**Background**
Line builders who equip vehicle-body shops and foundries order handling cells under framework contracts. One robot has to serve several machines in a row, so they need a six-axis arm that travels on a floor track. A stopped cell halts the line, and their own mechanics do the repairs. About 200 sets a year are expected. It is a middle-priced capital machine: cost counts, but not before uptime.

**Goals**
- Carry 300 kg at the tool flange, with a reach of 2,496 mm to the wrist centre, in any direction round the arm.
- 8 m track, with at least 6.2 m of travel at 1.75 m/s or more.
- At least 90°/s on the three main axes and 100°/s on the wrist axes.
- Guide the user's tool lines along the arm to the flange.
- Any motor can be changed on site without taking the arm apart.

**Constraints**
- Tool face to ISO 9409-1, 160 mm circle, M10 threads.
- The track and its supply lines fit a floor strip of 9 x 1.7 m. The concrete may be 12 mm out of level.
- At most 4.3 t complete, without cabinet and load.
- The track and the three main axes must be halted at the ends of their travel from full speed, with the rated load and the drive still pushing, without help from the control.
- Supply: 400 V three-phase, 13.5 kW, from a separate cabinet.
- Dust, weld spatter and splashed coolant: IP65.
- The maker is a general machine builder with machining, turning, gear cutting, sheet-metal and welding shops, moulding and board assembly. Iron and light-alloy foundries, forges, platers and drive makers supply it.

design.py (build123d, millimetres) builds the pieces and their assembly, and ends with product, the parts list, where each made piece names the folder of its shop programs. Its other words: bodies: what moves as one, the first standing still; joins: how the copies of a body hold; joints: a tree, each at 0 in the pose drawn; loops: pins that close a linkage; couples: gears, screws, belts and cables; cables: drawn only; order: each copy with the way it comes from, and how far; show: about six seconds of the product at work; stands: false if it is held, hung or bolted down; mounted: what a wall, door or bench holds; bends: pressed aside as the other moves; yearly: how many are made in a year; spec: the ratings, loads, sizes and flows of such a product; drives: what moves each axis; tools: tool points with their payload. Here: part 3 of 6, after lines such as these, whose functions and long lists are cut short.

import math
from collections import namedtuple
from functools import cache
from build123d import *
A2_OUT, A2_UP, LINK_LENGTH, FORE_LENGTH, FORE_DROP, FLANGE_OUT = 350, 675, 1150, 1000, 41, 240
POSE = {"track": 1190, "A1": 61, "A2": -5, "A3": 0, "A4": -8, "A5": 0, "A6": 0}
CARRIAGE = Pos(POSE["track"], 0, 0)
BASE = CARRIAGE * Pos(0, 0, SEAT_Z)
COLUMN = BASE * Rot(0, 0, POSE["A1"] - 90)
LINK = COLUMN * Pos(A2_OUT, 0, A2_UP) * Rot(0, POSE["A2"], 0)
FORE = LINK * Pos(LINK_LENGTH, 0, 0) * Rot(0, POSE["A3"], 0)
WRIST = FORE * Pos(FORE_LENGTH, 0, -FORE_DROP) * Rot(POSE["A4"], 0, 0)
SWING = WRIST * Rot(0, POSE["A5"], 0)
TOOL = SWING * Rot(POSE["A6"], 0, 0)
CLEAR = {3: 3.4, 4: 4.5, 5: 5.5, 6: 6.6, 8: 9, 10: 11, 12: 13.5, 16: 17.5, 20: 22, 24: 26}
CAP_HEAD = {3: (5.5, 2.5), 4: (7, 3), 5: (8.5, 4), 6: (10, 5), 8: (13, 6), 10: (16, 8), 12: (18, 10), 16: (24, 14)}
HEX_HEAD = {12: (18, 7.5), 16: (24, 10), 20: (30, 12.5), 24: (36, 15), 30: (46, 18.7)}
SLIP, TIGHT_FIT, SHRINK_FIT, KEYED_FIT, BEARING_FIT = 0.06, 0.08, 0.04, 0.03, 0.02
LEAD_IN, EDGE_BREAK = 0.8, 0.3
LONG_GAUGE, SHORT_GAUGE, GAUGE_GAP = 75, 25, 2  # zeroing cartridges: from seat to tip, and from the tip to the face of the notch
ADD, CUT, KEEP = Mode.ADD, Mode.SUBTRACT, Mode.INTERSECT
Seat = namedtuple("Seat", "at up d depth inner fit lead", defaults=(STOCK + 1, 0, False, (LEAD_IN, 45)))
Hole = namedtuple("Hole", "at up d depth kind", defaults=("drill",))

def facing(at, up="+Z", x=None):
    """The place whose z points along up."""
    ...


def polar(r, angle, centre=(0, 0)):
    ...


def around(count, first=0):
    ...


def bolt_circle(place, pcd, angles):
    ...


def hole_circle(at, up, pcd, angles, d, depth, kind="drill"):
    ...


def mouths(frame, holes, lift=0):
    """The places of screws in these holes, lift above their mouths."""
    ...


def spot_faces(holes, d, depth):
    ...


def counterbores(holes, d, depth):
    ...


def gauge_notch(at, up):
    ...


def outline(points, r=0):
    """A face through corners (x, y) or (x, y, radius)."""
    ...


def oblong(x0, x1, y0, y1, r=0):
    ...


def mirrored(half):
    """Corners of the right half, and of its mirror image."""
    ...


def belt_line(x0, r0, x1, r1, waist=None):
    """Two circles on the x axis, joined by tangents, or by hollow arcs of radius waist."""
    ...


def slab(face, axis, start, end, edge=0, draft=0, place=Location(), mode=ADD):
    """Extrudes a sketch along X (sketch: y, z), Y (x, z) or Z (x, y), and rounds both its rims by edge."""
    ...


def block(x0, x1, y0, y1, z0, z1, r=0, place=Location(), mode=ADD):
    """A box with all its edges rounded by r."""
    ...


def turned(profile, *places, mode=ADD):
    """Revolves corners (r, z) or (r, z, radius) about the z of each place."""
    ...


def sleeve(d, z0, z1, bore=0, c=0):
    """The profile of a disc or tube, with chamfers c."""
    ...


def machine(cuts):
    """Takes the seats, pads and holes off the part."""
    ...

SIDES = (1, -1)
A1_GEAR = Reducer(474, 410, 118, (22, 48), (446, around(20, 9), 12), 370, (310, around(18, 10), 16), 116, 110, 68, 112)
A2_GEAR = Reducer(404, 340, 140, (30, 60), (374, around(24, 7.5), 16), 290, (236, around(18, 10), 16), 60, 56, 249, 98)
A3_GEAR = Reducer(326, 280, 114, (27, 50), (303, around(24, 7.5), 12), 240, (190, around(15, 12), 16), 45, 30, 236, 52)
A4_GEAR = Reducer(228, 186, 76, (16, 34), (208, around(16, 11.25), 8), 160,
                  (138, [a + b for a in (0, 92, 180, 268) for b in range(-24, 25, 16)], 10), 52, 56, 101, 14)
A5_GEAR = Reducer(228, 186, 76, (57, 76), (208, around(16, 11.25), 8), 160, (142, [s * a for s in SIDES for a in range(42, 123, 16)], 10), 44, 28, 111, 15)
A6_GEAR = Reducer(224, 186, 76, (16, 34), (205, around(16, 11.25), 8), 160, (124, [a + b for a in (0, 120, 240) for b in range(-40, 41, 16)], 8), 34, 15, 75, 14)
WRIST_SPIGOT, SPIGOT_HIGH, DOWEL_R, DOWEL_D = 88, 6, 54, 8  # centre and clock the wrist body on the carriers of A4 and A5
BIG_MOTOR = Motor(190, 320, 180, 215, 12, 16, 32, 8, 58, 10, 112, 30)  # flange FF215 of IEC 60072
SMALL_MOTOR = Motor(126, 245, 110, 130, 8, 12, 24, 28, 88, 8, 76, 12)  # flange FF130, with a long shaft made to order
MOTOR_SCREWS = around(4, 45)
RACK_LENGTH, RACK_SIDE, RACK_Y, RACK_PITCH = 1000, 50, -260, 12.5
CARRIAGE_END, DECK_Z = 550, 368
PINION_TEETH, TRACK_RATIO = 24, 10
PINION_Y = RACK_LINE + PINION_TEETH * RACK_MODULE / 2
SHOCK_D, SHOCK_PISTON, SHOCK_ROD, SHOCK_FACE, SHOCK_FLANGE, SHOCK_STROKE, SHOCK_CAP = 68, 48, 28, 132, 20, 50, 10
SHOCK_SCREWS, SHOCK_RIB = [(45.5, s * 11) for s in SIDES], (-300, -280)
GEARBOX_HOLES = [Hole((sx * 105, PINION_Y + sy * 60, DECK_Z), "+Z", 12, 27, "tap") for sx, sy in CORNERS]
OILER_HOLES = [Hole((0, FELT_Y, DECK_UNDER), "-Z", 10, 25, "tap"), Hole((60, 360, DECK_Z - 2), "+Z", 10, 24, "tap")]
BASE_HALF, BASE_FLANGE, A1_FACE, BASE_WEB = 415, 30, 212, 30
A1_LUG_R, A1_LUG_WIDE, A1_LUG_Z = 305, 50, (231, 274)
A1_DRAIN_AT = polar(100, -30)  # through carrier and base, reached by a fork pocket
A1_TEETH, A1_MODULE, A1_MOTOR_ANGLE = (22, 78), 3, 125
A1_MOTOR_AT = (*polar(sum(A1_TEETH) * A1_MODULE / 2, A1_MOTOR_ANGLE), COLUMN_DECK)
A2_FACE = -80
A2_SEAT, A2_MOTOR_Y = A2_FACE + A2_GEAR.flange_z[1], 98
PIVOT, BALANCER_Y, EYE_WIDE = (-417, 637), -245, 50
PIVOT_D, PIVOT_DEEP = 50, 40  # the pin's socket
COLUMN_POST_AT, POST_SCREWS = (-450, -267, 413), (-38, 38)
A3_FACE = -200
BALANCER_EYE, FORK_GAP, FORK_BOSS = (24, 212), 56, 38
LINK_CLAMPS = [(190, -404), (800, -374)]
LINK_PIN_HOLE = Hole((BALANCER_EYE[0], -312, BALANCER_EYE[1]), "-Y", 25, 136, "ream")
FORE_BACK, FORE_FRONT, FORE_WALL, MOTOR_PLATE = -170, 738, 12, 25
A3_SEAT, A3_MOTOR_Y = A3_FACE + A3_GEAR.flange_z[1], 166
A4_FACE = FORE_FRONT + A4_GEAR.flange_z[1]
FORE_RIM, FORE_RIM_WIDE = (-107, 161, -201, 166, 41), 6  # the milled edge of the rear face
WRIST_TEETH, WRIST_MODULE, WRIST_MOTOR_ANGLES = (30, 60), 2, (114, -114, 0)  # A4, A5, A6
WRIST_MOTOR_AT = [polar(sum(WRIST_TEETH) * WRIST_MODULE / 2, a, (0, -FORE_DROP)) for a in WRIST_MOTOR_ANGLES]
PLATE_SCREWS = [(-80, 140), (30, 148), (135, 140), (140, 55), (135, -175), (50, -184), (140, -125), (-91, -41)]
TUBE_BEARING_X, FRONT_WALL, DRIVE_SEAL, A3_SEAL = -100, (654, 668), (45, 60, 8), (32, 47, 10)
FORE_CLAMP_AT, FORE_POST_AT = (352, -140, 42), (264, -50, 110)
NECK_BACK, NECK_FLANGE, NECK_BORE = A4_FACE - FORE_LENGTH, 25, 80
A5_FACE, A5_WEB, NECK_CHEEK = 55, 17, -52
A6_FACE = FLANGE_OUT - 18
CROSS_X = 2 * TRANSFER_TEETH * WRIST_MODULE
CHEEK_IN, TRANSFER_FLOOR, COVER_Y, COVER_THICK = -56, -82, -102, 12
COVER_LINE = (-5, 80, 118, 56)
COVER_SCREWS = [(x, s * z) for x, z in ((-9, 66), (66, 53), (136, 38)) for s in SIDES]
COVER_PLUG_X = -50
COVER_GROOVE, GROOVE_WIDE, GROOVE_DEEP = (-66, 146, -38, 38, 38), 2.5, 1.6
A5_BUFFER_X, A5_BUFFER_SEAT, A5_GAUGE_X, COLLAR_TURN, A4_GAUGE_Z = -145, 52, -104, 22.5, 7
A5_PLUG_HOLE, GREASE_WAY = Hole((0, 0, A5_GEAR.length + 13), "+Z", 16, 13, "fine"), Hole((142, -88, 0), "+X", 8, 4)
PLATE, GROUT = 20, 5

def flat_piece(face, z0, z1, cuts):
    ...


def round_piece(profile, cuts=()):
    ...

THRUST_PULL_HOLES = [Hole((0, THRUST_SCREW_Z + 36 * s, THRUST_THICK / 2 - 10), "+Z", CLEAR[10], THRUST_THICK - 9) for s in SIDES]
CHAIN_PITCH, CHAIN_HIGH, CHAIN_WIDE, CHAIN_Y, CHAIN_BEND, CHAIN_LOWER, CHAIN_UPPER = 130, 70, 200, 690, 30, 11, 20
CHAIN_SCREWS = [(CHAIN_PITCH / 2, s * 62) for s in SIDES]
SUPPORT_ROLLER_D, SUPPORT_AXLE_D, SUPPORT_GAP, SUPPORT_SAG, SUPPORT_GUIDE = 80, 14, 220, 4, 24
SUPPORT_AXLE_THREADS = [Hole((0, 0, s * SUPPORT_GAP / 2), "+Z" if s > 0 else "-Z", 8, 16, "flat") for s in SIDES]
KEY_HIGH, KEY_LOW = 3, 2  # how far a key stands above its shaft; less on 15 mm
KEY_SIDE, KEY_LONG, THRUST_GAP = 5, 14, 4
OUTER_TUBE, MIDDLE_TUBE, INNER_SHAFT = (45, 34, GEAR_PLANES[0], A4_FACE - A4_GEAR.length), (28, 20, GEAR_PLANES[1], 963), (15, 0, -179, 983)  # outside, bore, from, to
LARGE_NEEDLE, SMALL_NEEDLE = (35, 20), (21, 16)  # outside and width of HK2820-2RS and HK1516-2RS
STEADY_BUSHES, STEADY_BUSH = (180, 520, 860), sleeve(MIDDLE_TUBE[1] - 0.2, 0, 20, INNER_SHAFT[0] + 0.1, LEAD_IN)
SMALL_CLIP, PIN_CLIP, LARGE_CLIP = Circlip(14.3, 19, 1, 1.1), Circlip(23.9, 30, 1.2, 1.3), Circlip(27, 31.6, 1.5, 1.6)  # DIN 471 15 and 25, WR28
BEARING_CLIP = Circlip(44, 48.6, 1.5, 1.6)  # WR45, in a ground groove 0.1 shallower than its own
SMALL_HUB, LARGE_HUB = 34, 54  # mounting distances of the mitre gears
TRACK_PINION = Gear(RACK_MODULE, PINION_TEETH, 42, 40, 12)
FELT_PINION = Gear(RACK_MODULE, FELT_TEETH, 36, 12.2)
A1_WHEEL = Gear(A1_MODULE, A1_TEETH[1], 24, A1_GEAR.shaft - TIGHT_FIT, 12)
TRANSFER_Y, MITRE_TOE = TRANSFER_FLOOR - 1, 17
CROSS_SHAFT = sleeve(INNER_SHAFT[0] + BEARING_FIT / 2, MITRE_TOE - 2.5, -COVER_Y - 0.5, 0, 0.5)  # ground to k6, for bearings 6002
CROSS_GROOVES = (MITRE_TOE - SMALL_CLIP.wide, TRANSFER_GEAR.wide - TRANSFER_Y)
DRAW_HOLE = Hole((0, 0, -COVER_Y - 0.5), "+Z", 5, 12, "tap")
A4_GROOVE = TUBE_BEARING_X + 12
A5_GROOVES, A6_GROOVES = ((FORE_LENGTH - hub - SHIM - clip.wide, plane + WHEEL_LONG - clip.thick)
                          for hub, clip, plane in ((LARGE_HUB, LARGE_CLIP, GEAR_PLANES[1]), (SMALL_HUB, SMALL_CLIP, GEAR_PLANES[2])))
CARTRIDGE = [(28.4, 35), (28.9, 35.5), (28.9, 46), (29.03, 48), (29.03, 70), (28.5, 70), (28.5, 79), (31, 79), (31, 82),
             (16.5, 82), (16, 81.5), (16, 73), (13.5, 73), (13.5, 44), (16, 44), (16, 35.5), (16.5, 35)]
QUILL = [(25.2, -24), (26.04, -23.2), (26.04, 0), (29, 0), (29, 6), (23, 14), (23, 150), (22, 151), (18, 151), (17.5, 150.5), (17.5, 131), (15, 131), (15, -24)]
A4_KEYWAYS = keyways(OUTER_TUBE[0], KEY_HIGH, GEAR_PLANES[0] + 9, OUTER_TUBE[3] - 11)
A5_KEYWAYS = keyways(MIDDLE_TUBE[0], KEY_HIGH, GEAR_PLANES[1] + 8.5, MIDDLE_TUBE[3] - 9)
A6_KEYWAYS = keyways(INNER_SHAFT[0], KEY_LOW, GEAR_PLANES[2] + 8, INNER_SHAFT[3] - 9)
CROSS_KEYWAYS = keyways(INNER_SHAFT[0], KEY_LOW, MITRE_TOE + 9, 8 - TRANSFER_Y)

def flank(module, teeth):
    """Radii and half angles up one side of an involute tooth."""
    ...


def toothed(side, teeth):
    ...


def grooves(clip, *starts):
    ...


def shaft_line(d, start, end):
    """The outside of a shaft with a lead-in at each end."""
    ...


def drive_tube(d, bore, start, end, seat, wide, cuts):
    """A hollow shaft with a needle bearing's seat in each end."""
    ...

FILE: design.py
def make_a4_drive_tube():
    with BuildPart() as tube:
        drive_tube(*OUTER_TUBE, *LARGE_NEEDLE, A4_KEYWAYS)
        grooves(BEARING_CLIP, A4_GROOVE)
    return tube.part


def make_a5_drive_tube():
    with BuildPart() as tube:
        drive_tube(*MIDDLE_TUBE, *SMALL_NEEDLE, A5_KEYWAYS)
        grooves(LARGE_CLIP, *A5_GROOVES)
    return tube.part


def make_steady_bush():
    return round_piece(STEADY_BUSH)


def make_a6_drive_shaft():
    d, _, start, end = INNER_SHAFT
    with BuildPart() as shaft:
        turned([(0, start), *shaft_line(d, start, end), (0, end)])
        grooves(SMALL_CLIP, *A6_GROOVES)
        machine(A6_KEYWAYS)
    return shaft.part


def make_cross_shaft():
    with BuildPart() as shaft:
        turned(CROSS_SHAFT)
        grooves(SMALL_CLIP, *CROSS_GROOVES)
        machine([*CROSS_KEYWAYS, DRAW_HOLE])
    return shaft.part


def make_bearing_cartridge():
    return round_piece(CARTRIDGE)


def make_support_quill():
    return round_piece(QUILL)


# ---------------------------------------------------------------- counterbalance pins
# The cylinder pulls with up to 42 kN. The pivot pin's shank bears this in the column's socket; its thread only keeps it there.
# Both eyes swing on sealed, greased roller bearings between spacers: bore, raceway, outside, width, spacer
PIVOT_BEARING, EYE_BEARING = (50, 62, 80, 40, 5.4), (25, 34, 47, 30, 12.5)
PIVOT_HEAD = PIVOT_DEEP + EYE_WIDE + 1
PIVOT_PIN = [(0, -35), (10, -35), (12, -33), (12, -7), (9.5, -7), (9.5, 0), (PIVOT_D / 2 - 0.5, 0), ((PIVOT_D - SLIP) / 2, 0.5), ((PIVOT_D - SLIP) / 2, PIVOT_HEAD),
             (36, PIVOT_HEAD), (36, PIVOT_HEAD + 10), (34, PIVOT_HEAD + 12), (0, PIVOT_HEAD + 12)]
PIVOT_PIN_CUTS = [Hole((s * 24, 0, PIVOT_HEAD + 12), "+Z", 8, 7) for s in SIDES]  # for a pin spanner
EYE_PIN_R, EYE_GROOVE = 12.48, -LINK_PIN_HOLE.depth - 1.5 - PIN_CLIP.wide
EYE_PIN = [(0, -144), (11.5, -144), (EYE_PIN_R, -142), (EYE_PIN_R, 0), (16, 0), (16, 3), (15, 4), (0, 4)]


def make_pivot_pin():
    return round_piece(PIVOT_PIN, PIVOT_PIN_CUTS)


def make_eye_pin():
    with BuildPart() as pin:
        turned(EYE_PIN)
        grooves(PIN_CLIP, EYE_GROOVE)
    return pin.part


# ---------------------------------------------------------------- motor plate, collar, wrist cover and flange
MOTOR_PLATE_LINE = FORE_RIM
WRIST_MOTOR_HOLES = [h for y, z in WRIST_MOTOR_AT for h in hole_circle((y, z, -MOTOR_PLATE), "-Z", SMALL_MOTOR.pcd, MOTOR_SCREWS, 8, 16, "tap")]
FORE_BOX_AT, FORE_BOX_SCREWS = (80, 80), [(-60, -38), (-25, -62), (25, -62), (60, 42)]
MOTOR_PLATE_CUTS = [Seat((0, -FORE_DROP, -9), "+Z", 32, 9, 0, True), Seat((0, -FORE_DROP, -10), "+Z", 26, 1),
                    *[Seat((y, z, 5 - MOTOR_PLATE), "-Z", SMALL_MOTOR.pilot, 5, 0, True) for y, z in WRIST_MOTOR_AT],
                    *[Seat((y, z, 0.5), "-Z", 68, MOTOR_PLATE - 4.5) for y, z in WRIST_MOTOR_AT],
                    *[Hole((FORE_BOX_AT[0] + x, FORE_BOX_AT[1] - y, -MOTOR_PLATE), "-Z", 6, 12, "tap") for x, y in FORE_BOX_SCREWS],
                    *WRIST_MOTOR_HOLES, *[Hole((y, z, -MOTOR_PLATE), "-Z", CLEAR[8], MOTOR_PLATE + 1) for y, z in PLATE_SCREWS]]
COLLAR = [(114.8, 0.5), (122, 0.5), (121, 56, 34), (85, 70, 2), (83, 66), (113.8, 52, 22)]
COLLAR_SEAT, COLLAR_BORE, COLLAR_SCREW_Z = 117, 11, 9
COLLAR_WINDOWS = [Hole((*polar(125, a), A4_FACE - FORE_FRONT + A4_GAUGE_Z), (*polar(1, a), 0), 16, 26, "flat") for a in around(4)]  # the first is over the A4 cartridge
COLLAR_HOLES = [Hole((*polar(COLLAR_SEAT, a), COLLAR_SCREW_Z), (*polar(1, a), 0), CLEAR[5], 5) for a in around(4)]
COVER_SEAT, COVER_EDGE = 6, 8
COVER_HOLES = [Hole((x, z, COVER_SEAT), "+Z", CLEAR[6], COVER_SEAT + 1) for x, z in COVER_SCREWS]
COVER_PLUG_HOLE = Hole((COVER_PLUG_X, 0, COVER_THICK - 2), "+Z", 16, COVER_THICK + 2, "fine")
COVER_CUTS = [*counterbores(COVER_HOLES, 13, COVER_THICK - COVER_SEAT), *COVER_HOLES, *counterbores([COVER_PLUG_HOLE], 28, 2), COVER_PLUG_HOLE]

# The tool face is ISO 9409-1-160-6-M10, with five more M10 holes on the same circle.
FLANGE_D, FLANGE_THICK, FLANGE_PCD, FLANGE_RECESS = 200, FLANGE_OUT - A6_FACE, 160, 100
FLANGE = [(0, -3), (16.2, -3), (A6_GEAR.bore / 2 - 0.01, -2.2), (A6_GEAR.bore / 2 - 0.01, 0), (FLANGE_D / 2 - 1, 0), (FLANGE_D / 2, 1), (FLANGE_D / 2, FLANGE_THICK - 1),
          (FLANGE_D / 2 - 1, FLANGE_THICK), (FLANGE_RECESS / 2 + 1, FLANGE_THICK), (FLANGE_RECESS / 2, FLANGE_THICK - 1), (FLANGE_RECESS / 2, 8), (0, 8)]
FLANGE_HOLES = hole_circle((0, 0, 9), "+Z", *A6_GEAR.output[:2], CLEAR[8], 10)
FLANGE_CUTS = [*counterbores(FLANGE_HOLES, 14, 9), *FLANGE_HOLES, *hole_circle((0, 0, FLANGE_THICK), "+Z", FLANGE_PCD, around(12, 90)[1:], 10, FLANGE_THICK + 3, "tap"),
               Hole((0, FLANGE_PCD / 2, FLANGE_THICK), "+Z", 10, 12, "ream")]
A6_NOTCH = gauge_notch((95, 0, 0), "-Z")
PARKED_SCREWS = (0, 30, 120, 150, 210, 270, 330)
FLANGE_AT = TOOL * facing((A6_FACE, 0, 0), "+X")


def plate_groove():
    """The line of the O-ring round the three pinions."""
    return Face(outline(WRIST_MOTOR_AT).outer_wire().offset_2d(42))


def ring_groove(line, deep):
    outer, inner = (Face(line.outer_wire().offset_2d(s * GROOVE_WIDE / 2)) for s in SIDES)
    slab((outer - inner).face(), "Z", 0, deep, mode=CUT)


def make_motor_plate():
    with BuildPart() as plate:
        slab(oblong(*MOTOR_PLATE_LINE), "Z", -MOTOR_PLATE, 0)
        ring_groove(plate_groove(), -GROOVE_DEEP)
        machine(MOTOR_PLATE_CUTS)
    return plate.part


def make_wrist_collar():
    return round_piece(COLLAR, counterbores(COLLAR_HOLES, COLLAR_BORE, 7) + COLLAR_HOLES + COLLAR_WINDOWS)


def make_wrist_cover():
    with BuildPart() as cover:
        slab(belt_line(*COVER_LINE), "Z", 0, COVER_THICK)
        fillet(cover.faces().sort_by(Axis.Z)[-1].edges(), COVER_EDGE)
        ring_groove(oblong(*COVER_GROOVE), GROOVE_DEEP)
        machine(COVER_CUTS)
    return cover.part


def make_tool_flange():
    with BuildPart() as flange:
        turned(FLANGE)
        machine([*FLANGE_CUTS, A6_NOTCH])
        chamfer([wire.edge() for wire in flange.faces().sort_by(Axis.Z)[-1].inner_wires() if wire.edge().radius < FLANGE_RECESS / 2], EDGE_BREAK)
    return flange.part


# ---------------------------------------------------------------- hose holder and posts
RING_D, RING_THICK, RING_SLIT, RING_ANGLE = 246, 15, 5, -56
RING_LUG, RING_EAR = [(100, -44), (140, -26, 20), (178, -24, 8), (178, 24, 8), (140, 26, 20), (100, 44)], (-18, 18, -141, 141, 4)
ROD_D, ROD_FLAT, ROD_SPAN, ROD_SCREWS, ROD_FLAT_END = 25, 9, (126, 404), (137, 167), 182
PINCH_HOLES = [Hole((RING_EAR[1], s * 132, RING_THICK / 2), "+X", CLEAR[6], 17) for s in SIDES]
RING_CUTS = [*[Hole((x, 0, RING_THICK), "+Z", CLEAR[8], RING_THICK + 1) for x in ROD_SCREWS], *PINCH_HOLES,
             *[Hole((*polar(113, a), RING_THICK), "+Z", 4, 8) for a in (0, -78, 78)]]
RING_CAP_CUTS = [Hole((RING_EAR[0], *h.at[1:]), "-X", 6, 17.6, "tap") for h in PINCH_HOLES]
ROD_CUTS = [Hole((x, 0, ROD_FLAT), "+Z", 8, 13, "tap") for x in ROD_SCREWS]
RING_AT = FLANGE_AT * Rot(0, 0, RING_ANGLE) * Pos(0, 0, 1.5)
ROD_AT = RING_AT * Pos(0, 0, -ROD_FLAT)
# Two screws on one diagonal draw the cap to the block; the other two pass through both into the hose holder.
ROD_BLOCK_SIZE, ROD_SLIT = (60, 70, 45), 2
HOLDER_SCREWS, ROD_CAP_SCREWS = ([(s * 20, s * y) for s in SIDES] for y in (22, -22))
ROD_BLOCK_AT = ROD_AT * facing((366, 0, 0), "-Y", (0, 0, 1))
ROD_CAP_CUTS = [Hole((x, y, ROD_BLOCK_SIZE[2] / 2), "+Z", CLEAR[8], ROD_BLOCK_SIZE[2] / 2) for x, y in HOLDER_SCREWS + ROD_CAP_SCREWS]
ROD_BLOCK_CUTS = [*ROD_CAP_CUTS[:2], *[Hole(hole.at, "+Z", 8, hole.depth + 2, "tap") for hole in ROD_CAP_CUTS[2:]]]
ROD_CAP_AT = ROD_BLOCK_AT * Rot(0, 180, 0)
POST_SIZE = (104, 30, 65)
POST_CUTS = [Hole((x, 0, POST_SIZE[2]), "+Z", CLEAR[8], POST_SIZE[2] + 1) for x in POST_SCREWS]


def ring_line(side):
    """One half of the clamp ring: 1 carries the rod, and -1 is its cap."""
    with BuildSketch(mode=Mode.PRIVATE) as line:
        Circle(RING_D / 2)
        add([outline(RING_LUG), oblong(*RING_EAR)])
        fillet([v for v in line.vertices() if abs(math.hypot(v.X, v.Y) - RING_D / 2) < 0.01], 5.5)
        Circle(FLANGE_D / 2, mode=CUT)
        add(oblong(side * RING_SLIT / 2, side * RING_D, -RING_D, RING_D), mode=KEEP)
    return line.face()


def make_clamp_ring():
    return flat_piece(ring_line(1), 0, RING_THICK, RING_CUTS)


def make_clamp_ring_cap():
    return flat_piece(ring_line(-1), 0, RING_THICK, RING_CAP_CUTS)


def make_holder_rod():
    with BuildPart() as rod:
        turned(sleeve(ROD_D, *ROD_SPAN), facing((0, 0, 0), "+X"))
        block(0, ROD_FLAT_END, -ROD_D, ROD_D, ROD_FLAT, ROD_D, mode=CUT)
        machine(ROD_CUTS)
    return rod.part


def rod_block_line():
    """One half of the rod's clamp, an extrusion."""
    half, top = ROD_BLOCK_SIZE[0] / 2, ROD_BLOCK_SIZE[2] / 2
    with BuildSketch(mode=Mode.PRIVATE) as line:
        add(outline(mirrored([(half, ROD_SLIT / 2, 1), (half, top, 3), (12, top), (10, top - 3), (6, top - 3), (4, top)])))
        Circle(ROD_D / 2, mode=CUT)
    return line.face()


def rod_clamp_half(cuts):
    with BuildPart() as part:
        slab(rod_block_line(), "Y", -ROD_BLOCK_SIZE[1] / 2, ROD_BLOCK_SIZE[1] / 2)
        machine(cuts)
    return part.part


def make_rod_block():
    return rod_clamp_half(ROD_BLOCK_CUTS)


def make_rod_block_cap():
    return rod_clamp_half(ROD_CAP_CUTS)


def make_clamp_post():
    with BuildPart() as post:
        Box(*POST_SIZE, align=(Align.CENTER, Align.CENTER, Align.MIN))
        machine(POST_CUTS)
    return post.part


# ---------------------------------------------------------------- bought: screws, nuts, pins and bearings
def hexagon(across):
    return outline([polar(across / math.sqrt(3), a) for a in around(6)])


@cache
def make_cap_screw(d, length):
    head, key = CAP_HEAD[d]
    with BuildPart() as screw:
        turned([(0, -length), (d / 2, -length), (d / 2, 0), (head / 2, 0), (head / 2, 0.9 * d), (head / 2 - 0.09 * d, d), (0, d)])
        slab(hexagon(key), "Z", 0.45 * d, d, mode=CUT)
    return screw.part


def make_washer_screw(d, length, washer=2):
    with BuildPart() as screw:
        add(Pos(0, 0, washer) * make_cap_screw(d, length))
        turned(sleeve(3 * d, 0, washer))
    return screw.part


@cache
def make_hex_bolt(d, length, flange=0):
    across, high = HEX_HEAD[d]
    with BuildPart() as bolt:
        turned(sleeve(d, -length, 0))
        slab(hexagon(across), "Z", 0, high + flange)
        if flange:
            turned(sleeve(2.1 * d, 0, flange))
    return bolt.part


@cache
def make_jack_screw(d, length, below):
    """A setting screw that reaches below its lock nut; the two are drawn as one"""
    with BuildPart() as screw:
        add(Pos(0, 0, length - below) * make_hex_bolt(d, length))
        slab(hexagon(HEX_HEAD[d][0]), "Z", 0, d / 2)
    return screw.part


@cache
def make_button_screw():
    with BuildPart() as screw:
        turned([(0, -12), (3, -12), (3, 0), (5.25, 0), (5.25, 0.6), (4.3, 2), (2.4, 3.3), (0, 3.3)])
        slab(hexagon(4), "Z", 1.3, 4, mode=CUT)
    return screw.part


@cache
def make_nut(d, high):
    return flat_piece(hexagon(HEX_HEAD[d][0]), 0, high, [Hole((0, 0, high), "+Z", d, high + 1)])


@cache
def make_ring(bore, d, wide):
    return round_piece(sleeve(d, 0, wide, bore))


def make_circlip(clip):
    """Its lugs are left off"""
    with BuildPart() as ring:
        turned(sleeve(clip.d, 0, clip.thick, clip.groove))
        block(0, clip.d, -1.5, 1.5, 0, clip.thick, mode=CUT)
    return ring.part


@cache
def make_o_ring(bore, cord):
    with BuildPart() as ring:
        Torus((bore + cord) / 2, cord / 2)
    return ring.part


def make_laid_ring(line, z):
    """An O-ring of 2 mm cord, as it lies in its groove."""
    path = line.outer_wire().moved(Pos(0, 0, z))
    with BuildPart() as ring:
        with BuildSketch(Plane(path @ 0, z_dir=path % 0)):
            Circle(1)
        sweep(path=path)
    return ring.part


@cache
def make_key():
    with BuildPart() as key:
        with BuildSketch():
            SlotOverall(KEY_LONG - 0.2, KEY_SIDE + BEARING_FIT, rotation=90)
        extrude(amount=KEY_SIDE)
    return key.part


@cache
def make_anchor():
    """Stud, square washer and nut above the floor."""
    with BuildPart() as anchor:
        turned(sleeve(16, -PLATE - GROUT, 22))
        block(-24, 24, -24, 24, 0, 4)
        slab(hexagon(24), "Z", 4, 17)
    return anchor.part


@cache
def make_floor_screw(grip):
    with BuildPart() as screw:
        turned(sleeve(7.5, -GROUT, grip))
        slab(hexagon(13), "Z", grip, grip + 5)
    return screw.part


@cache
def make_oil_plug():
    with BuildPart() as plug:
        turned([(0, -12), (8, -12), (8, 0), (10.5, 0), (10.5, 3), (0, 3)])
        slab(hexagon(8), "Z", -4.5, 3, mode=CUT)
    return plug.part


A5_BUFFER_HIGH = 8


@cache
def make_buffer(d, high):
    """Core, end plates and jacket are drawn as one"""
    return round_piece([(0, -14), (5, -14), (5, 0), (d / 2, 0), (d / 2, high, 5), (0, high)])


@cache
def make_a5_buffer():
    return round_piece([(0, -10), (4, -10), (4, 0), (20, 0), (20, A5_BUFFER_HIGH, 4), (0, A5_BUFFER_HIGH)])


def make_shock_body():
    piston, rod = SHOCK_PISTON / 2, SHOCK_ROD / 2
    with BuildPart() as body:
        turned(sleeve(SHOCK_D, 2 - SHOCK_FACE, 0))
        slab(oblong(-54, 54, -20, 20, 4), "Z", 0, SHOCK_FLANGE)
        turned([(0, -30 - SHOCK_STROKE), (piston, -30 - SHOCK_STROKE), (piston, -10), (rod, -10), (rod, SHOCK_FLANGE), (0, SHOCK_FLANGE)], mode=CUT)
        machine([Hole((x, y, SHOCK_FLANGE), "+Z", CLEAR[8], SHOCK_FLANGE, "flat") for x, y in SHOCK_SCREWS])
    return body.part


def make_shock_plunger():
    piston, rod, cap = (SHOCK_PISTON - SLIP) / 2, (SHOCK_ROD - SLIP) / 2, SHOCK_FLANGE + SHOCK_STROKE
    return round_piece([(0, -30), (piston, -30), (piston, -10), (rod, -10), (rod, cap), (20, cap), (20, cap + SHOCK_CAP, 1), (0, cap + SHOCK_CAP)])


@cache
def make_gauge_cartridge(d, reach, thread):
    """Under its cap is a sprung pin, which the probe pushes out into the notch."""
    with BuildPart() as cartridge:
        turned([(0, -reach), (2, 2 - reach), (2, 5 - reach), (0.38 * d, 5 - reach), (0.38 * d, -thread), (d / 2, -thread), (d / 2, 0),
                (0.6 * d, 0), (0.6 * d, d, 1), (0, d)])
        slab(hexagon(d + 3), "Z", 0, d / 2)
    return cartridge.part


def make_felt_spindle():
    """Hollow: the oil runs down it into the felt."""
    end = FELT_DROP + FELT_PINION.wide + 0.2
    with BuildPart() as spindle:
        turned([(0, -16), (5, -16), (5, 0), (8, 0), (8, FELT_DROP - 3), (20, FELT_DROP - 3), (20, FELT_DROP - 0.2), (6, FELT_DROP - 0.2),
                (6, end), (20, end), (20, end + 2), (0, end + 2)])
        slab(hexagon(19), "Z", 0, 24)
    return spindle.part


def make_oil_dispenser():
    return round_piece([(0, -14), (5, -14), (5, 0), (12, 0), (12, 18), (28, 34, 4), (28, 110, 6), (0, 110)])


@cache
def make_roller_stud(roller):
    """With its 4 mm spacer; the collar's throw is left off"""
    rib, collar, back = roller.collar / 2 + 6, (roller.collar - SLIP) / 2, -roller.wide - 6
    with BuildPart() as stud:
        turned([(0, back), (rib, back), (rib, back + 3.8), (rib - 4, back + 3.8), (rib - 4, -4.8), (rib, -4.8), (rib, 0), (collar, 0),
                (collar, roller.collar_end), (roller.thread / 2, roller.collar_end), (roller.thread / 2, roller.stud_end), (0, roller.stud_end)])
        slab(hexagon(14), "Z", roller.stud_end - 10, roller.stud_end, mode=CUT)
    return stud.part


@cache
def make_roller(roller):
    race, rib, back = (roller.collar + SLIP) / 2 + 2, roller.collar / 2 + 6.3, -roller.wide - 5
    return round_piece([(race, -5), (roller.d / 2, -5, 1), (roller.d / 2, back, 1), (rib, back), (rib, back + 3), (race, back + 3)])


# ---------------------------------------------------------------- bought: cycloidal reducers
def pilot_play(d):
    """What comes off a drive's pilot, so that it slides into a milled bore."""
    return 0.2 if d > 200 else 0.14


def gear_layout(gear):
    """Radii of the bearing seats, the cranks and the posts; where the discs start and end."""
    seat, ring = round(0.965 * gear.carrier / 2), round(0.225 * gear.carrier + 0.275 * gear.pilot)
    web = seat - gear.bore / 2
    return namedtuple("Layout", "seat ring crank crank_d post post_d z0 z1")(
        seat, ring, round(0.47 * (ring + gear.shaft / 2)), round(0.3 * web), seat - web / 2, round(0.5 * web), round(gear.length / 3), round(2 * gear.length / 3))


def output_holes(gear):
    return hole_circle((0, 0, 0), "-Z", *gear.output, {8: 16, 10: 20, 16: 29}[gear.output[2]], "flat")


COLLAR_THREADS = [Hole((*polar(A4_GEAR.flange / 2, -a), A4_GEAR.flange_z[1] - COLLAR_SCREW_Z), (*polar(1, -a), 0), 5, 10, "flat") for a in around(4, COLLAR_TURN)]
GAUGE_THREADS = {"A4": Hole((*polar(80 + GAUGE_GAP + SHORT_GAUGE, -COLLAR_TURN), -A4_GAUGE_Z), (*polar(1, -COLLAR_TURN), 0), 8, 16, "flat"),
                 "A5": Hole((A5_GAUGE_X, 0, A5_GEAR.length), "+Z", 10, 19, "flat"),
                 "A6": Hole((A6_NOTCH.at[0] + 19, 0, 19), (1, 0, 1), 8, 16, "flat")}


def o_ring_z(gear):
    """The O-ring lies 8 inside the housing's bore."""
    return gear.flange_z[0] - 8 if gear is A5_GEAR else gear.flange_z[1] + 8


def a1_lug(f0, f1):
    """The lug for the trailing stop, on a widened segment of the flange; 200 kN bend its root by 520 MPa."""
    ring, half, (z0, z1) = 244, A1_LUG_WIDE / 2, (z - A1_FACE for z in A1_LUG_Z)
    with BuildSketch(mode=Mode.PRIVATE) as segment:
        Circle(ring)
        add(outline([(0, 0), polar(2 * ring, -36), polar(2 * ring, 36)]), mode=KEEP)
        add(oblong(ring - 20, ring + 20, -half, half))
        fillet([v for v in segment.vertices() if abs(abs(v.Y) - half) < 0.01 and v.X < ring], 12)
        Circle(ring - 10, mode=CUT)
    slab(segment.face(), "Z", f0, f1 - 0.5)
    block(ring + 2, A1_LUG_R - 1, -half, half, z0, z1, 10)


def make_reducer_case(gear):
    at, (f0, f1) = gear_layout(gear), gear.flange_z
    with BuildPart() as case:
        r = (gear.pilot - (SLIP if gear in (A2_GEAR, A3_GEAR) else pilot_play(gear.pilot))) / 2
        # Beyond its pilot the case is 2 slimmer, to clear the cast pocket.
        outside = [(r - 2, 8), (r - 2, f0 - 20), (r, f0 - 18), (r, gear.length)] if gear is A5_GEAR else [(r, 8), (r, f1 + 18), (r - 2, f1 + 20), (r - 2, gear.length)]
        turned([(at.ring, 8), *outside, (at.ring, gear.length), (at.ring, at.z1),
                (at.seat + 5, at.z1), (at.seat + 5, at.z0), (at.ring, at.z0)])
        turned(sleeve(gear.flange, f0, f1, gear.pilot - 4, 1))
        turned(sleeve(gear.pilot + 2, -2, 2, gear.pilot - 5), Pos(0, 0, o_ring_z(gear)), mode=CUT)
        if gear is A1_GEAR:
            a1_lug(f0, f1)
        if gear is A3_GEAR:  # a rim, scalloped round the screws' heads
            turned(sleeve(gear.flange, f0 - 11, f0 + 1, gear.pilot - 4))
            turned(sleeve(26, f0 - 11, f0), *bolt_circle(Location(), *gear.case[:2]), mode=CUT)
        if gear is A5_GEAR:
            turned([(0, gear.length), (94, gear.length), (92, gear.length + 9, 6), (0, gear.length + 9)])
            turned(sleeve(30, -6, 0), *mouths(Location(), [A5_PLUG_HOLE]))
            machine([GAUGE_THREADS["A5"], A5_PLUG_HOLE])
        if gear is A4_GEAR:  # a lug for the zeroing cartridge
            block(92, 80 + GAUGE_GAP + SHORT_GAUGE, -9, 9, -A4_GAUGE_Z - 7, f0 + 1, place=Rot(0, 0, -COLLAR_TURN))
            machine([GAUGE_THREADS["A4"]])
        if gear is A6_GEAR:
            turned(sleeve(15, -15, 0), *mouths(Location(), [GAUGE_THREADS["A6"]]))
            machine([GAUGE_THREADS["A6"], *spot_faces([GAUGE_THREADS["A6"]], 14, 12)])
        machine(hole_circle((0, 0, f1), "+Z", *gear.case[:2], CLEAR[gear.case[2]], f1 - f0, "flat") + COLLAR_THREADS * (gear is A4_GEAR))
    return case.part

def make_reducer_carrier(gear, bearing=None):
    at, r, bore, back = gear_layout(gear), (gear.carrier - pilot_play(gear.carrier)) / 2, gear.bore / 2, round(0.86 * gear.length)
    lip = at.z1 + round(0.13 * gear.length)
    with BuildPart() as carrier:
        turned([(bore, 0), (r - 0.5, 0), (r, 0.5), (r, at.z0 + at.z1 - lip), (at.seat, at.z0 + at.z1 - lip), (at.seat, at.z0), (bore, at.z0)])
        turned(sleeve(at.post_d, at.z0, at.z1), *bolt_circle(Location(), 2 * at.post, around(3, 60)))
        turned([(bore, at.z1), (at.seat, at.z1), (at.seat, lip), (r, lip), (r, back), (bore, back)])
        if gear in (A1_GEAR, A6_GEAR):  # these carry their input shaft
            turned(sleeve(gear.bore + 2, 4, 7.8, gear.shaft + 1))
        if bearing:
            seat, floor = bearing[1] / 2, bearing[3]
            turned([(seat - 3, at.z1), (bore + 1, at.z1), (bore + 1, back), (seat + LEAD_IN, back), (seat, back - LEAD_IN), (seat, floor), (seat - 3, floor)])
        turned(sleeve(at.crank_d, 0.6 * at.z0, back), *bolt_circle(Location(), 2 * at.crank, around(3)), mode=CUT)
        if gear in (A4_GEAR, A5_GEAR):
            turned(sleeve(WRIST_SPIGOT - KEYED_FIT, -SPIGOT_HIGH, 1, 66, 0.5))
            machine([Hole((-DOWEL_R, 0, 0), "-Z", DOWEL_D, 10, "flat")])
        machine(output_holes(gear) + [Hole((*A1_DRAIN_AT, 0), "-Z", 14, at.z0, "flat")] * (gear is A1_GEAR))
    return carrier.part


def reducer_bearings(gear, place):
    at, wide = gear_layout(gear), round(0.13 * gear.length)
    return [place * Pos(0, 0, z) * make_ring(2 * at.seat + SLIP, 2 * at.ring, wide - 0.05) for z in (at.z0 - wide + 0.05, at.z1)]


def reducer_seal(gear, place):
    return place * Pos(0, 0, 8) * make_ring(gear.carrier, 2 * gear_layout(gear).ring, 6)


def reducer_o_ring(gear, place):
    return place * Pos(0, 0, o_ring_z(gear)) * make_o_ring(gear.pilot - 5, 3)


def reducer_discs(gear, place):
    """Two discs in opposite phase; their lobes and the ring's pins are left off"""
    at = gear_layout(gear)
    thick = (at.z1 - at.z0) / 2
    with BuildPart() as disc:
        turned(sleeve(2 * at.seat + 6, 0.2, thick - 0.2), Pos(0, 1.5))
        turned(sleeve(gear.bore + 4, 0, thick), mode=CUT)
        turned(sleeve(at.post_d + 6, 0, thick), *bolt_circle(Pos(0, 1.5), 2 * at.post, around(3, 60)), mode=CUT)
        turned(sleeve(at.crank_d + 6, 0, thick), *bolt_circle(Pos(0, 1.5), 2 * at.crank, around(3)), mode=CUT)
    return [place * Pos(0, 0, at.z0 + thick) * Rot(turn, 0, 0) * disc.part for turn in (0, 180)]


def reducer_cranks(gear, place):
    at, back = gear_layout(gear), round(0.86 * gear.length)
    with BuildPart() as crank:
        turned(sleeve(at.crank_d, 0.6 * at.z0, back + 1))
        for s, z in ((-1, at.z0), (1, at.z1)):
            turned(sleeve(at.crank_d + 6, z, (at.z0 + at.z1) / 2), Pos(0, 1.5 * s))
        turned(sleeve(2 * at.crank - gear.shaft - 0.6, back + 1, gear.length - 1))
    return [p * crank.part for p in bolt_circle(place, 2 * at.crank, around(3))]


def keyed_shaft(d, key, z0, z1, play=0, mode=ADD):
    """A shaft with a lead-in at z0, or a bore with one at z1."""
    r = d / 2
    side = [(r - LEAD_IN, z0), (r, z0 + LEAD_IN), (r, z1)] if mode == ADD else [(r, z0), (r, z1 - LEAD_IN), (r + LEAD_IN, z1)]
    turned([(0, z0), *side, (0, z1)], mode=mode)
    block(0, d / 2 + KEY_HIGH + play, -key / 2, key / 2, z0, z1, mode=mode)


def make_reducer_input(gear, z0, z1, key, collar, bore=0):
    """The input gear on its shaft, which runs in the carrier; key is (width, rise, from, to), and collar (d, from, to)."""
    with BuildPart() as shaft:
        turned(sleeve(gear.shaft, z0, z1, bore))
        turned(sleeve(gear.bore - SLIP, 8, round(0.86 * gear.length) + 0.8, bore))
        turned(sleeve(*collar, bore))
        block(gear.shaft / 2 - 2, gear.shaft / 2 + key[1], -key[0] / 2, key[0] / 2, *key[2:])
    return shaft.part


# From the journal up: A2's gear; A3's gear, a cone of 18 degrees that opens the seal's lip, and the seal's land.
A2_INPUT = [(22, 115), (22, 121), (A2_GEAR.shaft / 2 - 1, 121), (A2_GEAR.shaft / 2, 122), (A2_GEAR.shaft / 2, 166)]
A3_INPUT = [(A3_GEAR.shaft / 2 - 1, 96), (A3_GEAR.shaft / 2, 98), (A3_GEAR.shaft / 2, 113), (A3_SEAL[0] / 2, 116), (A3_SEAL[0] / 2, 300), (26, 300), (26, 352)]


def make_motor_input(bearing, line, socket):
    """An input gear on a motor's shaft, which ends at socket; its journal, ground to g6, slides in the carrier's bearing."""
    r, tip, bore = (bearing[0] - KEYED_FIT) / 2, bearing[3] - 1, CLEAR[12] / 2
    with BuildPart() as shaft:
        turned([(bore, tip), (r - 1, tip), (r, tip + 2), (r, line[0][1]), *line, (bore, line[-1][1])])
        keyed_shaft(BIG_MOTOR.shaft, BIG_MOTOR.key, socket, line[-1][1], 0.3, CUT)
    return shaft.part


def make_a4_input():
    """The teeth stand beyond the tube's end on a rim of 10, which is its shoulder; the key lies in the hub beside them."""
    teeth, end, hub_end, bore, r = A4_GEAR.length - 10, A4_GEAR.length, A4_GEAR.length + 24, (OUTER_TUBE[0] - SHRINK_FIT) / 2, A4_GEAR.shaft / 2
    with BuildPart() as gear:
        turned([(16, teeth), (r, teeth), (r, end), (26, end), (26, end + 3), (31, end + 3), (31, hub_end), (bore + LEAD_IN, hub_end), (bore, hub_end - LEAD_IN), (bore, end), (16, end)])
        block(0, bore + KEY_HIGH + 0.3, -KEY_SIDE / 2, KEY_SIDE / 2, end + 3.5, hub_end, mode=CUT)
    return gear.part


A1_AT = COLUMN * Pos(0, 0, A1_FACE)
A1_MESH = Rot(0, 0, A1_MOTOR_ANGLE + 180 / A1_WHEEL.teeth)
A1_FIXED = BASE * Pos(0, 0, A1_FACE)
A2_AT = COLUMN * facing((A2_OUT, A2_FACE, A2_UP), "+Y")
A2_TURNED = LINK * facing((0, A2_FACE, 0), "+Y")
A3_AT = FORE * facing((0, A3_FACE, 0), "+Y")
A3_FIXED = LINK * facing((LINK_LENGTH, A3_FACE, 0), "+Y")
A4_AT = FORE * facing((A4_FACE, 0, -FORE_DROP), "-X")
A4_TURNED = WRIST * facing((NECK_BACK, 0, 0), "-X")
A5_AT = SWING * facing((0, A5_FACE, 0), "+Y")
A5_FIXED = WRIST * facing((0, A5_FACE, 0), "+Y")
A6_AT = SWING * facing((A6_FACE, 0, 0), "-X")
A6_TURNED = TOOL * facing((A6_FACE, 0, 0), "-X")
SHAFTS = FORE * facing((0, 0, -FORE_DROP), "+X")
CROSS_SHAFTS = [SWING * facing((x, 0, 0), "-Y") for x in (0, CROSS_X)]
IDLER_AT = SWING * facing((CROSS_X / 2, TRANSFER_FLOOR, 0), "-Y")
COVER_AT = SWING * facing((0, COVER_Y, 0), "-Y")

MITRE_KEYWAY = 9  # degrees from a tooth


@cache
def make_mitre_gear(teeth, toe, hub, hub_end, bore, rise, module=2.5):
    """A stock mitre gear, bored and keywayed; its cone's apex is the origin."""
    r, c = module * teeth / 2, math.sqrt(0.5)
    heel = toothed([(rho * c * r / (2 * r - rho * c), half / c) for rho, half in flank(module, teeth / c)], teeth)
    with BuildPart() as gear:
        loft([heel.transform_geometry(Matrix([[z / r, 0, 0, 0], [0, z / r, 0, 0], [0, 0, 1, z], [0, 0, 0, 1]])) for z in (toe, r)], ruled=True)
        turned(sleeve(2 * (r + c * module), 0, hub_end), mode=KEEP)
        turned(sleeve(hub, r - 1, hub_end))
        turned(sleeve(bore, 0, hub_end), mode=CUT)
        block(0, bore / 2 + rise + 0.3, -KEY_SIDE / 2, KEY_SIDE / 2, 0, hub_end, place=Rot(0, 0, -MITRE_KEYWAY), mode=CUT)
    return gear.part


SMALL_MITRE = (20, MITRE_TOE, 24, SMALL_HUB, INNER_SHAFT[0] - BEARING_FIT / 2, KEY_LOW)
LARGE_MITRE = (28, 28, 40, LARGE_HUB, MIDDLE_TUBE[0] - BEARING_FIT, KEY_HIGH)
SHAFT_TURN = POSE["A4"] + MITRE_KEYWAY  # where the keys of the three drive shafts point
DRIVE_SHAFTS = SHAFTS * Rot(0, 0, SHAFT_TURN)

# ---------------------------------------------------------------- bought: servo motors and the track's gearbox
SOCKET_OUT, END_CAP_THICK, PILOT_HIGH = 24, 7, 4.8


def motor_body(motor):
    """Half the width of the octagonal body, which clears the flange screws."""
    return min(motor.side / 2 - 2, motor.pcd / 2 - motor.screw)


def motor_sockets(motor):
    return [(motor_body(motor) + SOCKET_OUT, 0, motor.length - back) for back in (85, 48)]


def rear_bore(motor):
    """Through it an anvil backs the shaft while a hub is pressed on, so that no force passes through bearings or brake"""
    return motor.shaft + 8


def shaft_seal(motor):
    """DIN 3760, in the pilot: it keeps the oil from bearings, windings and brake. Bore, outside, width"""
    return motor.shaft + 6, motor.shaft + 18, 7


def centre_thread(motor):
    """DIN 332-DS, for the screw that keeps a hub on the shaft."""
    return [Hole((0, 0, -motor.reach), "-Z", motor.screw, 2 * motor.screw + 4, "flat")]


@cache
def make_motor_stator(motor):
    half, end, (_, seal_d, seal_wide) = motor_body(motor), motor.length, shaft_seal(motor)

    def octagon(flat):
        return outline([polar(flat / math.cos(math.pi / 8), a) for a in around(8, 22.5)])

    with BuildPart() as stator:
        slab(oblong(-motor.side / 2, motor.side / 2, -motor.side / 2, motor.side / 2, 1.8 * motor.screw), "Z", 0, motor.flange)
        turned(sleeve(motor.pilot - pilot_play(motor.pilot), -PILOT_HIGH, 0))
        turned(sleeve(motor.pilot + 2, -3.9, -1.3, motor.pilot - 2 * GROOVE_DEEP), mode=CUT)
        slab(octagon(half - 3), "Z", motor.flange, end - 30)
        for z0, z1 in ((motor.flange, 0.16 * end), (0.62 * end, end - 30)):
            slab(octagon(half), "Z", z0, z1)
        turned([(0, end - 30), (half - 12, end - 30), (half - 16, end, 8), (0, end)])
        for point, d in zip(motor_sockets(motor), (28, 22)):
            turned(sleeve(d, -SOCKET_OUT - 2, 0), facing(point, "+X"))
        r, shaft = motor.rotor / 2 + 1, motor.shaft / 2
        turned([(0, -5), (shaft + 4, -5), (shaft + 4, 4), (shaft + 18, 4), (shaft + 18, 22), (r, 22), (r, end - 60), (shaft + 18, end - 60), (shaft + 18, end - 8), (0, end - 8)], mode=CUT)
        machine([Seat((0, 0, end - 9), "+Z", rear_bore(motor), 9, 0, True), Seat((0, 0, seal_wide - PILOT_HIGH), "-Z", seal_d, seal_wide, 0, True)])
        machine(hole_circle((0, 0, motor.flange), "+Z", motor.pcd, MOTOR_SCREWS, CLEAR[motor.screw], motor.flange, "flat"))
    return stator.part


@cache
def make_motor_rotor(motor):
    with BuildPart() as rotor:
        keyed_shaft(motor.shaft + KEYED_FIT, motor.key, -motor.reach, -motor.shoulder)
        turned(sleeve(motor.shaft + 6, -motor.shoulder, motor.length - 12))
        turned(sleeve(motor.rotor, 22.5, 0.58 * motor.length))
        machine(centre_thread(motor))
    return rotor.part


def motor_bearings(motor, places):
    return [p * Pos(0, 0, z) * make_ring(motor.shaft + 6 + SLIP, motor.shaft + 36, 18) for p in places for z in (4, motor.length - 60)]


def motor_seals(motor, places):
    return [p * Pos(0, 0, -PILOT_HIGH) * make_ring(*shaft_seal(motor)) for p in places]


def motor_end_caps(motor, places):
    return [p * Pos(0, 0, motor.length - END_CAP_THICK) * make_ring(0, rear_bore(motor) + 0.3, END_CAP_THICK) for p in places]


def motor_brakes(motor, places):
    return [p * Pos(0, 0, motor.length - 98) * make_ring(motor.shaft + 7, motor.rotor + 2, 38) for p in places]


def motor_resolvers(motor, places):
    return [p * Pos(0, 0, motor.length - 41.9) * make_ring(motor.shaft + 7, motor.shaft + 36, 20) for p in places]


GEARBOX = CARRIAGE * Pos(0, PINION_Y, DECK_Z)
GEARBOX_HALF, GEARBOX_MOTOR, PINION_Z = 85, (0, 110, 98), -110
GEARBOX_THREADS = [*hole_circle(GEARBOX_MOTOR, "+Y", BIG_MOTOR.pcd, MOTOR_SCREWS, 12, 23, "flat"),
                   *[Hole((0, -GEARBOX_HALF, h.at[1]), "-Y", 10, 20, "flat") for h in THRUST_PULL_HOLES]]
PINION_TURN, FELT_DROP = POSE["track"] % RACK_PITCH / RACK_PITCH * 360 / PINION_TEETH, 48
PINION_AT = GEARBOX * Rot(0, 0, -90 - PINION_TURN)
FELT_AT, DISPENSER_AT = mouths(CARRIAGE, OILER_HOLES)
HUB_SCREW = Hole((-28, -10, -17), "-Y", CLEAR[8], 10, "flat")  # draws the input's slit hub onto the motor's shaft
HUB_THREAD = Hole((HUB_SCREW.at[0], 1, HUB_SCREW.at[2]), "-Y", 8, 32, "flat")


def make_gearbox_case():
    with BuildPart() as case:
        slab(oblong(-120, 120, -76, 76, 12), "Z", 0, 16)
        block(-GEARBOX_HALF, GEARBOX_HALF, -GEARBOX_HALF, GEARBOX_HALF + 5, 8, 168, 8)
        slab(oblong(-95, 95, 3, 193, 20), "Y", GEARBOX_HALF, GEARBOX_MOTOR[1])
        turned(sleeve(116, -60, 0))
        turned([(0, -60), (25.03, -60), (25.03, 40), (58, 40), (58, 140), (0, 140)], mode=CUT)
        turned([(0, -110), (26.03, -110), (26.03, -60), (42, -60), (42, -5), (BIG_MOTOR.pilot / 2, -5), (BIG_MOTOR.pilot / 2, 0), (0, 0)],
               facing(GEARBOX_MOTOR, "+Y"), mode=CUT)
        turned(sleeve(10, 0, 100), *mouths(facing(GEARBOX_MOTOR, "+Y"), [HUB_SCREW]), mode=CUT)  # for the key; its cap is left off
        machine(GEARBOX_THREADS + [Hole((h.at[0], h.at[1] - PINION_Y, 16), "+Z", 14, 16, "flat") for h in GEARBOX_HOLES])
    return case.part


def make_gearbox_output():
    with BuildPart() as shaft:
        keyed_shaft(TRACK_PINION.bore + SHRINK_FIT, TRACK_PINION.key, PINION_Z, PINION_Z + TRACK_PINION.wide)
        turned([(0, PINION_Z + TRACK_PINION.wide), (25, PINION_Z + TRACK_PINION.wide), (25, 40.1), (55, 40.1), (55, 71.5), (0, 71.5)])
    return shaft.part


def make_gearbox_input():
    with BuildPart() as shaft:
        turned([(0, -85), (26, -85), (26, -26), (39, -26), (39, -9), (0, -9)])
        keyed_shaft(BIG_MOTOR.shaft + KEYED_FIT + 0.01, BIG_MOTOR.key, -BIG_MOTOR.reach - 1, -9, 0.3, CUT)
        block(-40, 0, -1, 1, -BIG_MOTOR.reach, 0, mode=CUT)
        machine([*counterbores([HUB_SCREW], 14, 30), HUB_SCREW, HUB_THREAD])
    return shaft.part


BIG_MOTORS = [GEARBOX * facing(GEARBOX_MOTOR, "+Y"), COLUMN * Pos(*A1_MOTOR_AT) * Rot(0, 0, A1_MOTOR_ANGLE),
              COLUMN * facing((A2_OUT, A2_MOTOR_Y, A2_UP), "+Y", (-1, 0, 0)), FORE * facing((0, A3_MOTOR_Y, 0), "+Y", (-1, 0, 0))]  # track, A1, A2, A3
WRIST_MOTORS = [FORE * facing((FORE_BACK - MOTOR_PLATE, y, z), "-X", (0, 1, 0)) for y, z in WRIST_MOTOR_AT]
WRIST_ROTORS = [place * Rot(0, 0, (SHAFT_TURN * WRIST_TEETH[1] - 180) / WRIST_TEETH[0] - angle) for place, angle in zip(WRIST_MOTORS, WRIST_MOTOR_ANGLES)]

# ---------------------------------------------------------------- bought: counterbalance
EYE_AT = (COLUMN.inverse() * LINK * Pos(BALANCER_EYE[0], 0, BALANCER_EYE[1])).position
BALANCER_SPAN = math.hypot(EYE_AT.X - PIVOT[0], EYE_AT.Z - PIVOT[1])
BALANCER = COLUMN * Pos(PIVOT[0], BALANCER_Y, PIVOT[1]) * Rot(0, -math.degrees(math.atan2(EYE_AT.Z - PIVOT[1], EYE_AT.X - PIVOT[0])), 0)
# 42 kN take 200 bar, and 265 after a quick stroke at 50 C. The piston still has room when the front buffer is crushed.
BARREL_BORE, BARREL_D, PISTON_ROD_D, ROD_LENGTH, PISTON = (70, 396), 63, 36, 481, 30
PIVOT_EYE, ROD_EYE = (BALANCER * facing((x, 0, 0), "+Y") for x in (0, BALANCER_SPAN))
# The accumulators' ports are M18x1.5 to ISO 9974-1, each with a bonded seal for 500 bar
ACCUMULATOR_PORTS, PORT_SEAL = [Hole((285, 0, s * 104), "-X", 18, 16, "fine") for s in SIDES], (18.7, 26, 1.5)
GAUGE_PORT = Hole((305, -22, 72), "-Y", 12, 14, "fine")


def make_balancer_barrel():
    along, across, (start, end) = facing((0, 0, 0), "+X"), facing((0, 0, 0), "+Y"), BARREL_BORE
    with BuildPart() as barrel:
        turned(sleeve(124, -EYE_WIDE / 2, EYE_WIDE / 2, PIVOT_BEARING[2], 2), across)
        turned([(0, 50), (24, 50), (38, 66), (38, 250), (45, 250), (45, 345), (38, 345), (38, end + 10), (28, end + 10), (28, end + 24), (0, end + 24)], along)
        block(285, 325, -22, 22, -132, 132, 5)
        # The rod's gaiter is drawn pushed together, as one with the barrel
        turned([(19, end + 24), *[(30 - 6 * (k % 2), end + 24 + 7 * k) for k in range(12)], (19, end + 101)], along)
        turned([(0, start), (BARREL_D / 2, start), (BARREL_D / 2, end), (PISTON_ROD_D / 2, end), (PISTON_ROD_D / 2, end + 30), (0, end + 30)], along, mode=CUT)
        machine([*ACCUMULATOR_PORTS, GAUGE_PORT])
    return barrel.part


def make_pressure_gauge():
    return round_piece([(0, -12), (6, -12), (6, 0), (10, 0), (10, 4), (29, 4, 2), (29, 24), (31, 24), (31, 30, 1), (27, 30), (27, 28), (0, 28)])


def make_balancer_rod():
    with BuildPart() as rod:
        turned(sleeve(64, -EYE_WIDE / 2, EYE_WIDE / 2, EYE_BEARING[2], 2), facing((0, 0, 0), "+Y"))
        piston, r = BARREL_D / 2 - 0.04, PISTON_ROD_D / 2 - 0.04
        turned([(0, -ROD_LENGTH), (piston, -ROD_LENGTH), (piston, PISTON - ROD_LENGTH), (r, PISTON - ROD_LENGTH), (r, -25), (0, -25)], facing((0, 0, 0), "+X"))
    return rod.part


def eye_bearing(place, bore, race, d, wide, spacer):
    """The outer ring, the inner ring and the two spacers."""
    middle = place * Pos(0, 0, -wide / 2)
    return [middle * make_ring(race + SLIP, d, wide), middle * make_ring(bore, race, wide),
            *[middle * Pos(0, 0, z) * make_ring(bore + 0.1, race - 2, spacer) for z in (-spacer, wide)]]


@cache
def make_accumulator():
    with BuildPart() as vessel:
        turned([(0, -14), (9, -14), (9, 0), (16, 0), (16, 20), (61, 34, 52), (61, 146, 52), (14, 160), (14, 176), (0, 176)])
        slab(hexagon(41), "Z", 0, 16)
    return vessel.part


# ---------------------------------------------------------------- bought: energy chain, hose, clamps and plugs
@cache
def make_chain_link(holes=0):
    r, half = CHAIN_HIGH / 2, CHAIN_WIDE / 2
    with BuildPart() as link:
        for s in SIDES:
            slab(outline([(-r, -r, r), (CHAIN_PITCH - r - 2, -r), (CHAIN_PITCH - r - 2, r), (-r, r, r)]), "Y", s * (half - 20), s * (half - 10.2))
            slab(outline([(r + 2, -r), (CHAIN_PITCH + r, -r, r), (CHAIN_PITCH + r, r, r), (r + 2, r)]), "Y", s * (half - 10), s * half)
            block(r + 2, CHAIN_PITCH - r - 2, s * (half - 12), s * (half - 8), -r, r)
            block(47, CHAIN_PITCH - 47, 15 - half, half - 15, s * r, s * (r - 10))
            turned(sleeve(20, s * (half - 12), s * half), facing((0, 0, 0), "+Y"))
        turned(sleeve(20.3, -half, half), facing((CHAIN_PITCH, 0, 0), "+Y"), mode=CUT)
        if holes:
            machine([Hole((x, y, r), "+Z", holes, 10, "flat") for x, y in CHAIN_SCREWS])
            block(40, CHAIN_PITCH - 40, 20 - half, half - 20, -r, 0, mode=CUT)
    return link.part


def make_support_axle():
    return round_piece(sleeve(SUPPORT_AXLE_D, -SUPPORT_GAP / 2, SUPPORT_GAP / 2), SUPPORT_AXLE_THREADS)


def make_support_roller():
    """The tube and the ball bearings in its ends are drawn as one"""
    r, bore, end = SUPPORT_ROLLER_D / 2, (SUPPORT_AXLE_D + SLIP) / 2, SUPPORT_GAP / 2 - 1
    half = [(bore, end), (bore + 5, end), (bore + 5, end - 2), (r, end - 2, 2)]
    inside = [(bore, end - 10), (r - 2, end - 10)]
    return round_piece([*half, *[(x, -z, *more) for x, z, *more in half[::-1]], *[(x, -z) for x, z in inside], *inside[::-1]])


HOSE_D, HOSE_UP, CLAMP_FOOT, RIB, STAR_THICK = 80, 66, 12, 9, 12
COLUMN_POST = COLUMN * facing(COLUMN_POST_AT, "-Y")
FORE_POST = FORE * Pos(*FORE_POST_AT)
CLAMPS = [COLUMN_POST * Pos(0, 0, POST_SIZE[2]), *[LINK * facing((x, y, 0), "-Y") for x, y in LINK_CLAMPS],
          FORE * Pos(*FORE_CLAMP_AT) * Rot(0, 0, 90), FORE_POST * Pos(0, 0, POST_SIZE[2]) * Rot(0, 0, 180)]
HOLDER_AT = ROD_BLOCK_AT * Pos(0, 0, ROD_BLOCK_SIZE[2] / 2)
HOLDER_THREADS = [Hole((x, y, 0), "-Z", 8, 18, "flat") for x, y in HOLDER_SCREWS]

# The hose's centre line: points with directions, where it lies along one link.
# It is parted on the forearm, so that the front section can be changed with the tool; a cable star closes each mouth there
LINK_HOSE = [((160, -470, 0), (1, 0, 0)), ((250, -470, 0), (1, 0, 0)), ((740, -440, 0), (1, 0, 0)), ((850, -440, 0), (1, 0, 0)), ((1080, -440, 4), (1, 0, 0.04))]
ELBOW_HOSE = [((80, -436, 18), (1, 0.06, 0.16)), ((275, -378, 66), (0.75, 0.6, 0.28)), ((352, -200, 108), (0, 1, 0)), ((352, -114, 108), (0, 1, 0))]
FRONT_HOSE = [((238, -50, 241), (1, 0, 0)), ((338, -52, 240), (1, -0.08, -0.05)), ((525, -142, 88), (0.42, -0.33, -0.85)), ((590, -188, -72), (0.25, -0.1, -1)),
              ((668, -192, -360), (0.45, 0.1, -0.9)), ((905, -100, -522), (0.92, 0.38, 0)), ((1000, -52, -500), (0.75, 0.5, 0.4))]


def hose_line(points):
    return Wire([Edge.make_spline([a, b], [Vector(u).normalized(), Vector(v).normalized()]) for (a, u), (b, v) in zip(points, points[1:])])


def cable_star(place, deep):
    """The holes of a rubber insert for the tool's lines, slit from its middle so that they can be laid in."""
    for r, angle, d in ((0, 0, 7), (23, -45, 17), (24, 80, 7), (23, 140, 7), (22, 190, 7)):
        turned(sleeve(d, -deep, 1), place * Pos(*polar(r, angle)), mode=CUT)
        if r:
            block(0, r, -0.5, 0.5, -deep, 1, place=place * Rot(0, 0, angle), mode=CUT)


def make_hose(points, star=None):
    """star is the end, 0 or -1, that an insert closes."""
    line = hose_line(points)
    count = 2 * round(line.length / RIB)
    across, planes = Vector(0, 0, 1), []
    for k in range(count + 1):
        along = line % (k / count)
        across = (across - along * across.dot(along)).normalized()
        planes.append(Plane(line @ (k / count), x_dir=across, z_dir=along))
    with BuildPart() as hose:
        add(Solid.make_loft([Wire.make_circle(HOSE_D / 2 - 3 * (k % 2), p) for k, p in enumerate(planes)], ruled=True), clean=False)
        bore = [planes[0].offset(STAR_THICK if star == 0 else -1), *planes[6:-6:6], planes[-1].offset(-STAR_THICK if star == -1 else 1)]
        add(Solid.make_loft([Wire.make_circle(HOSE_D / 2 - 6, p) for p in bore], ruled=True), mode=CUT, clean=False)
        if star is not None:
            cable_star(planes[star].location * Rot(180 * (star + 1), 0, 0), STAR_THICK + 1)
    return hose.part


@cache
def make_hose_clamp():
    along = facing((0, 0, HOSE_UP), "+X")
    with BuildPart() as clamp:
        slab(oblong(-52, 52, -24, 24, 6), "Z", 0, CLAMP_FOOT)
        block(-16, 16, -52, 52, 0, HOSE_UP, 3)
        turned([(0, -22), (57, -22, 3), (57, -12), (54, -12), (54, 12), (57, 12), (57, 22, 3), (0, 22)], along)
        block(-9, 9, -60, 0, 8, HOSE_UP + 18)  # seat of the latch
        turned(sleeve(20, -14, 14, 0, 2), facing((0, 56, HOSE_UP), "+X"))  # hinge
        turned(sleeve(HOSE_D, -30, 30), along, mode=CUT)
        machine([Hole((x, 0, CLAMP_FOOT), "+Z", CLEAR[8], CLAMP_FOOT, "flat") for x in POST_SCREWS])
    return clamp.part


@cache
def make_latch():
    """The over-centre lever that shuts a clamp."""
    with BuildPart() as latch:
        slab(outline([(-16, 0), (-16, 5, 3), (40, 7, 3), (54, 3), (54, 0)]), "X", -7, 7)
    return latch.part


@cache
def make_hose_protector():
    return round_piece([(HOSE_D / 2 + 2, -23), (46, -23), (54, 0, 40), (46, 23), (HOSE_D / 2 + 2, 23), (HOSE_D / 2, 4), (HOSE_D / 2, -4)])
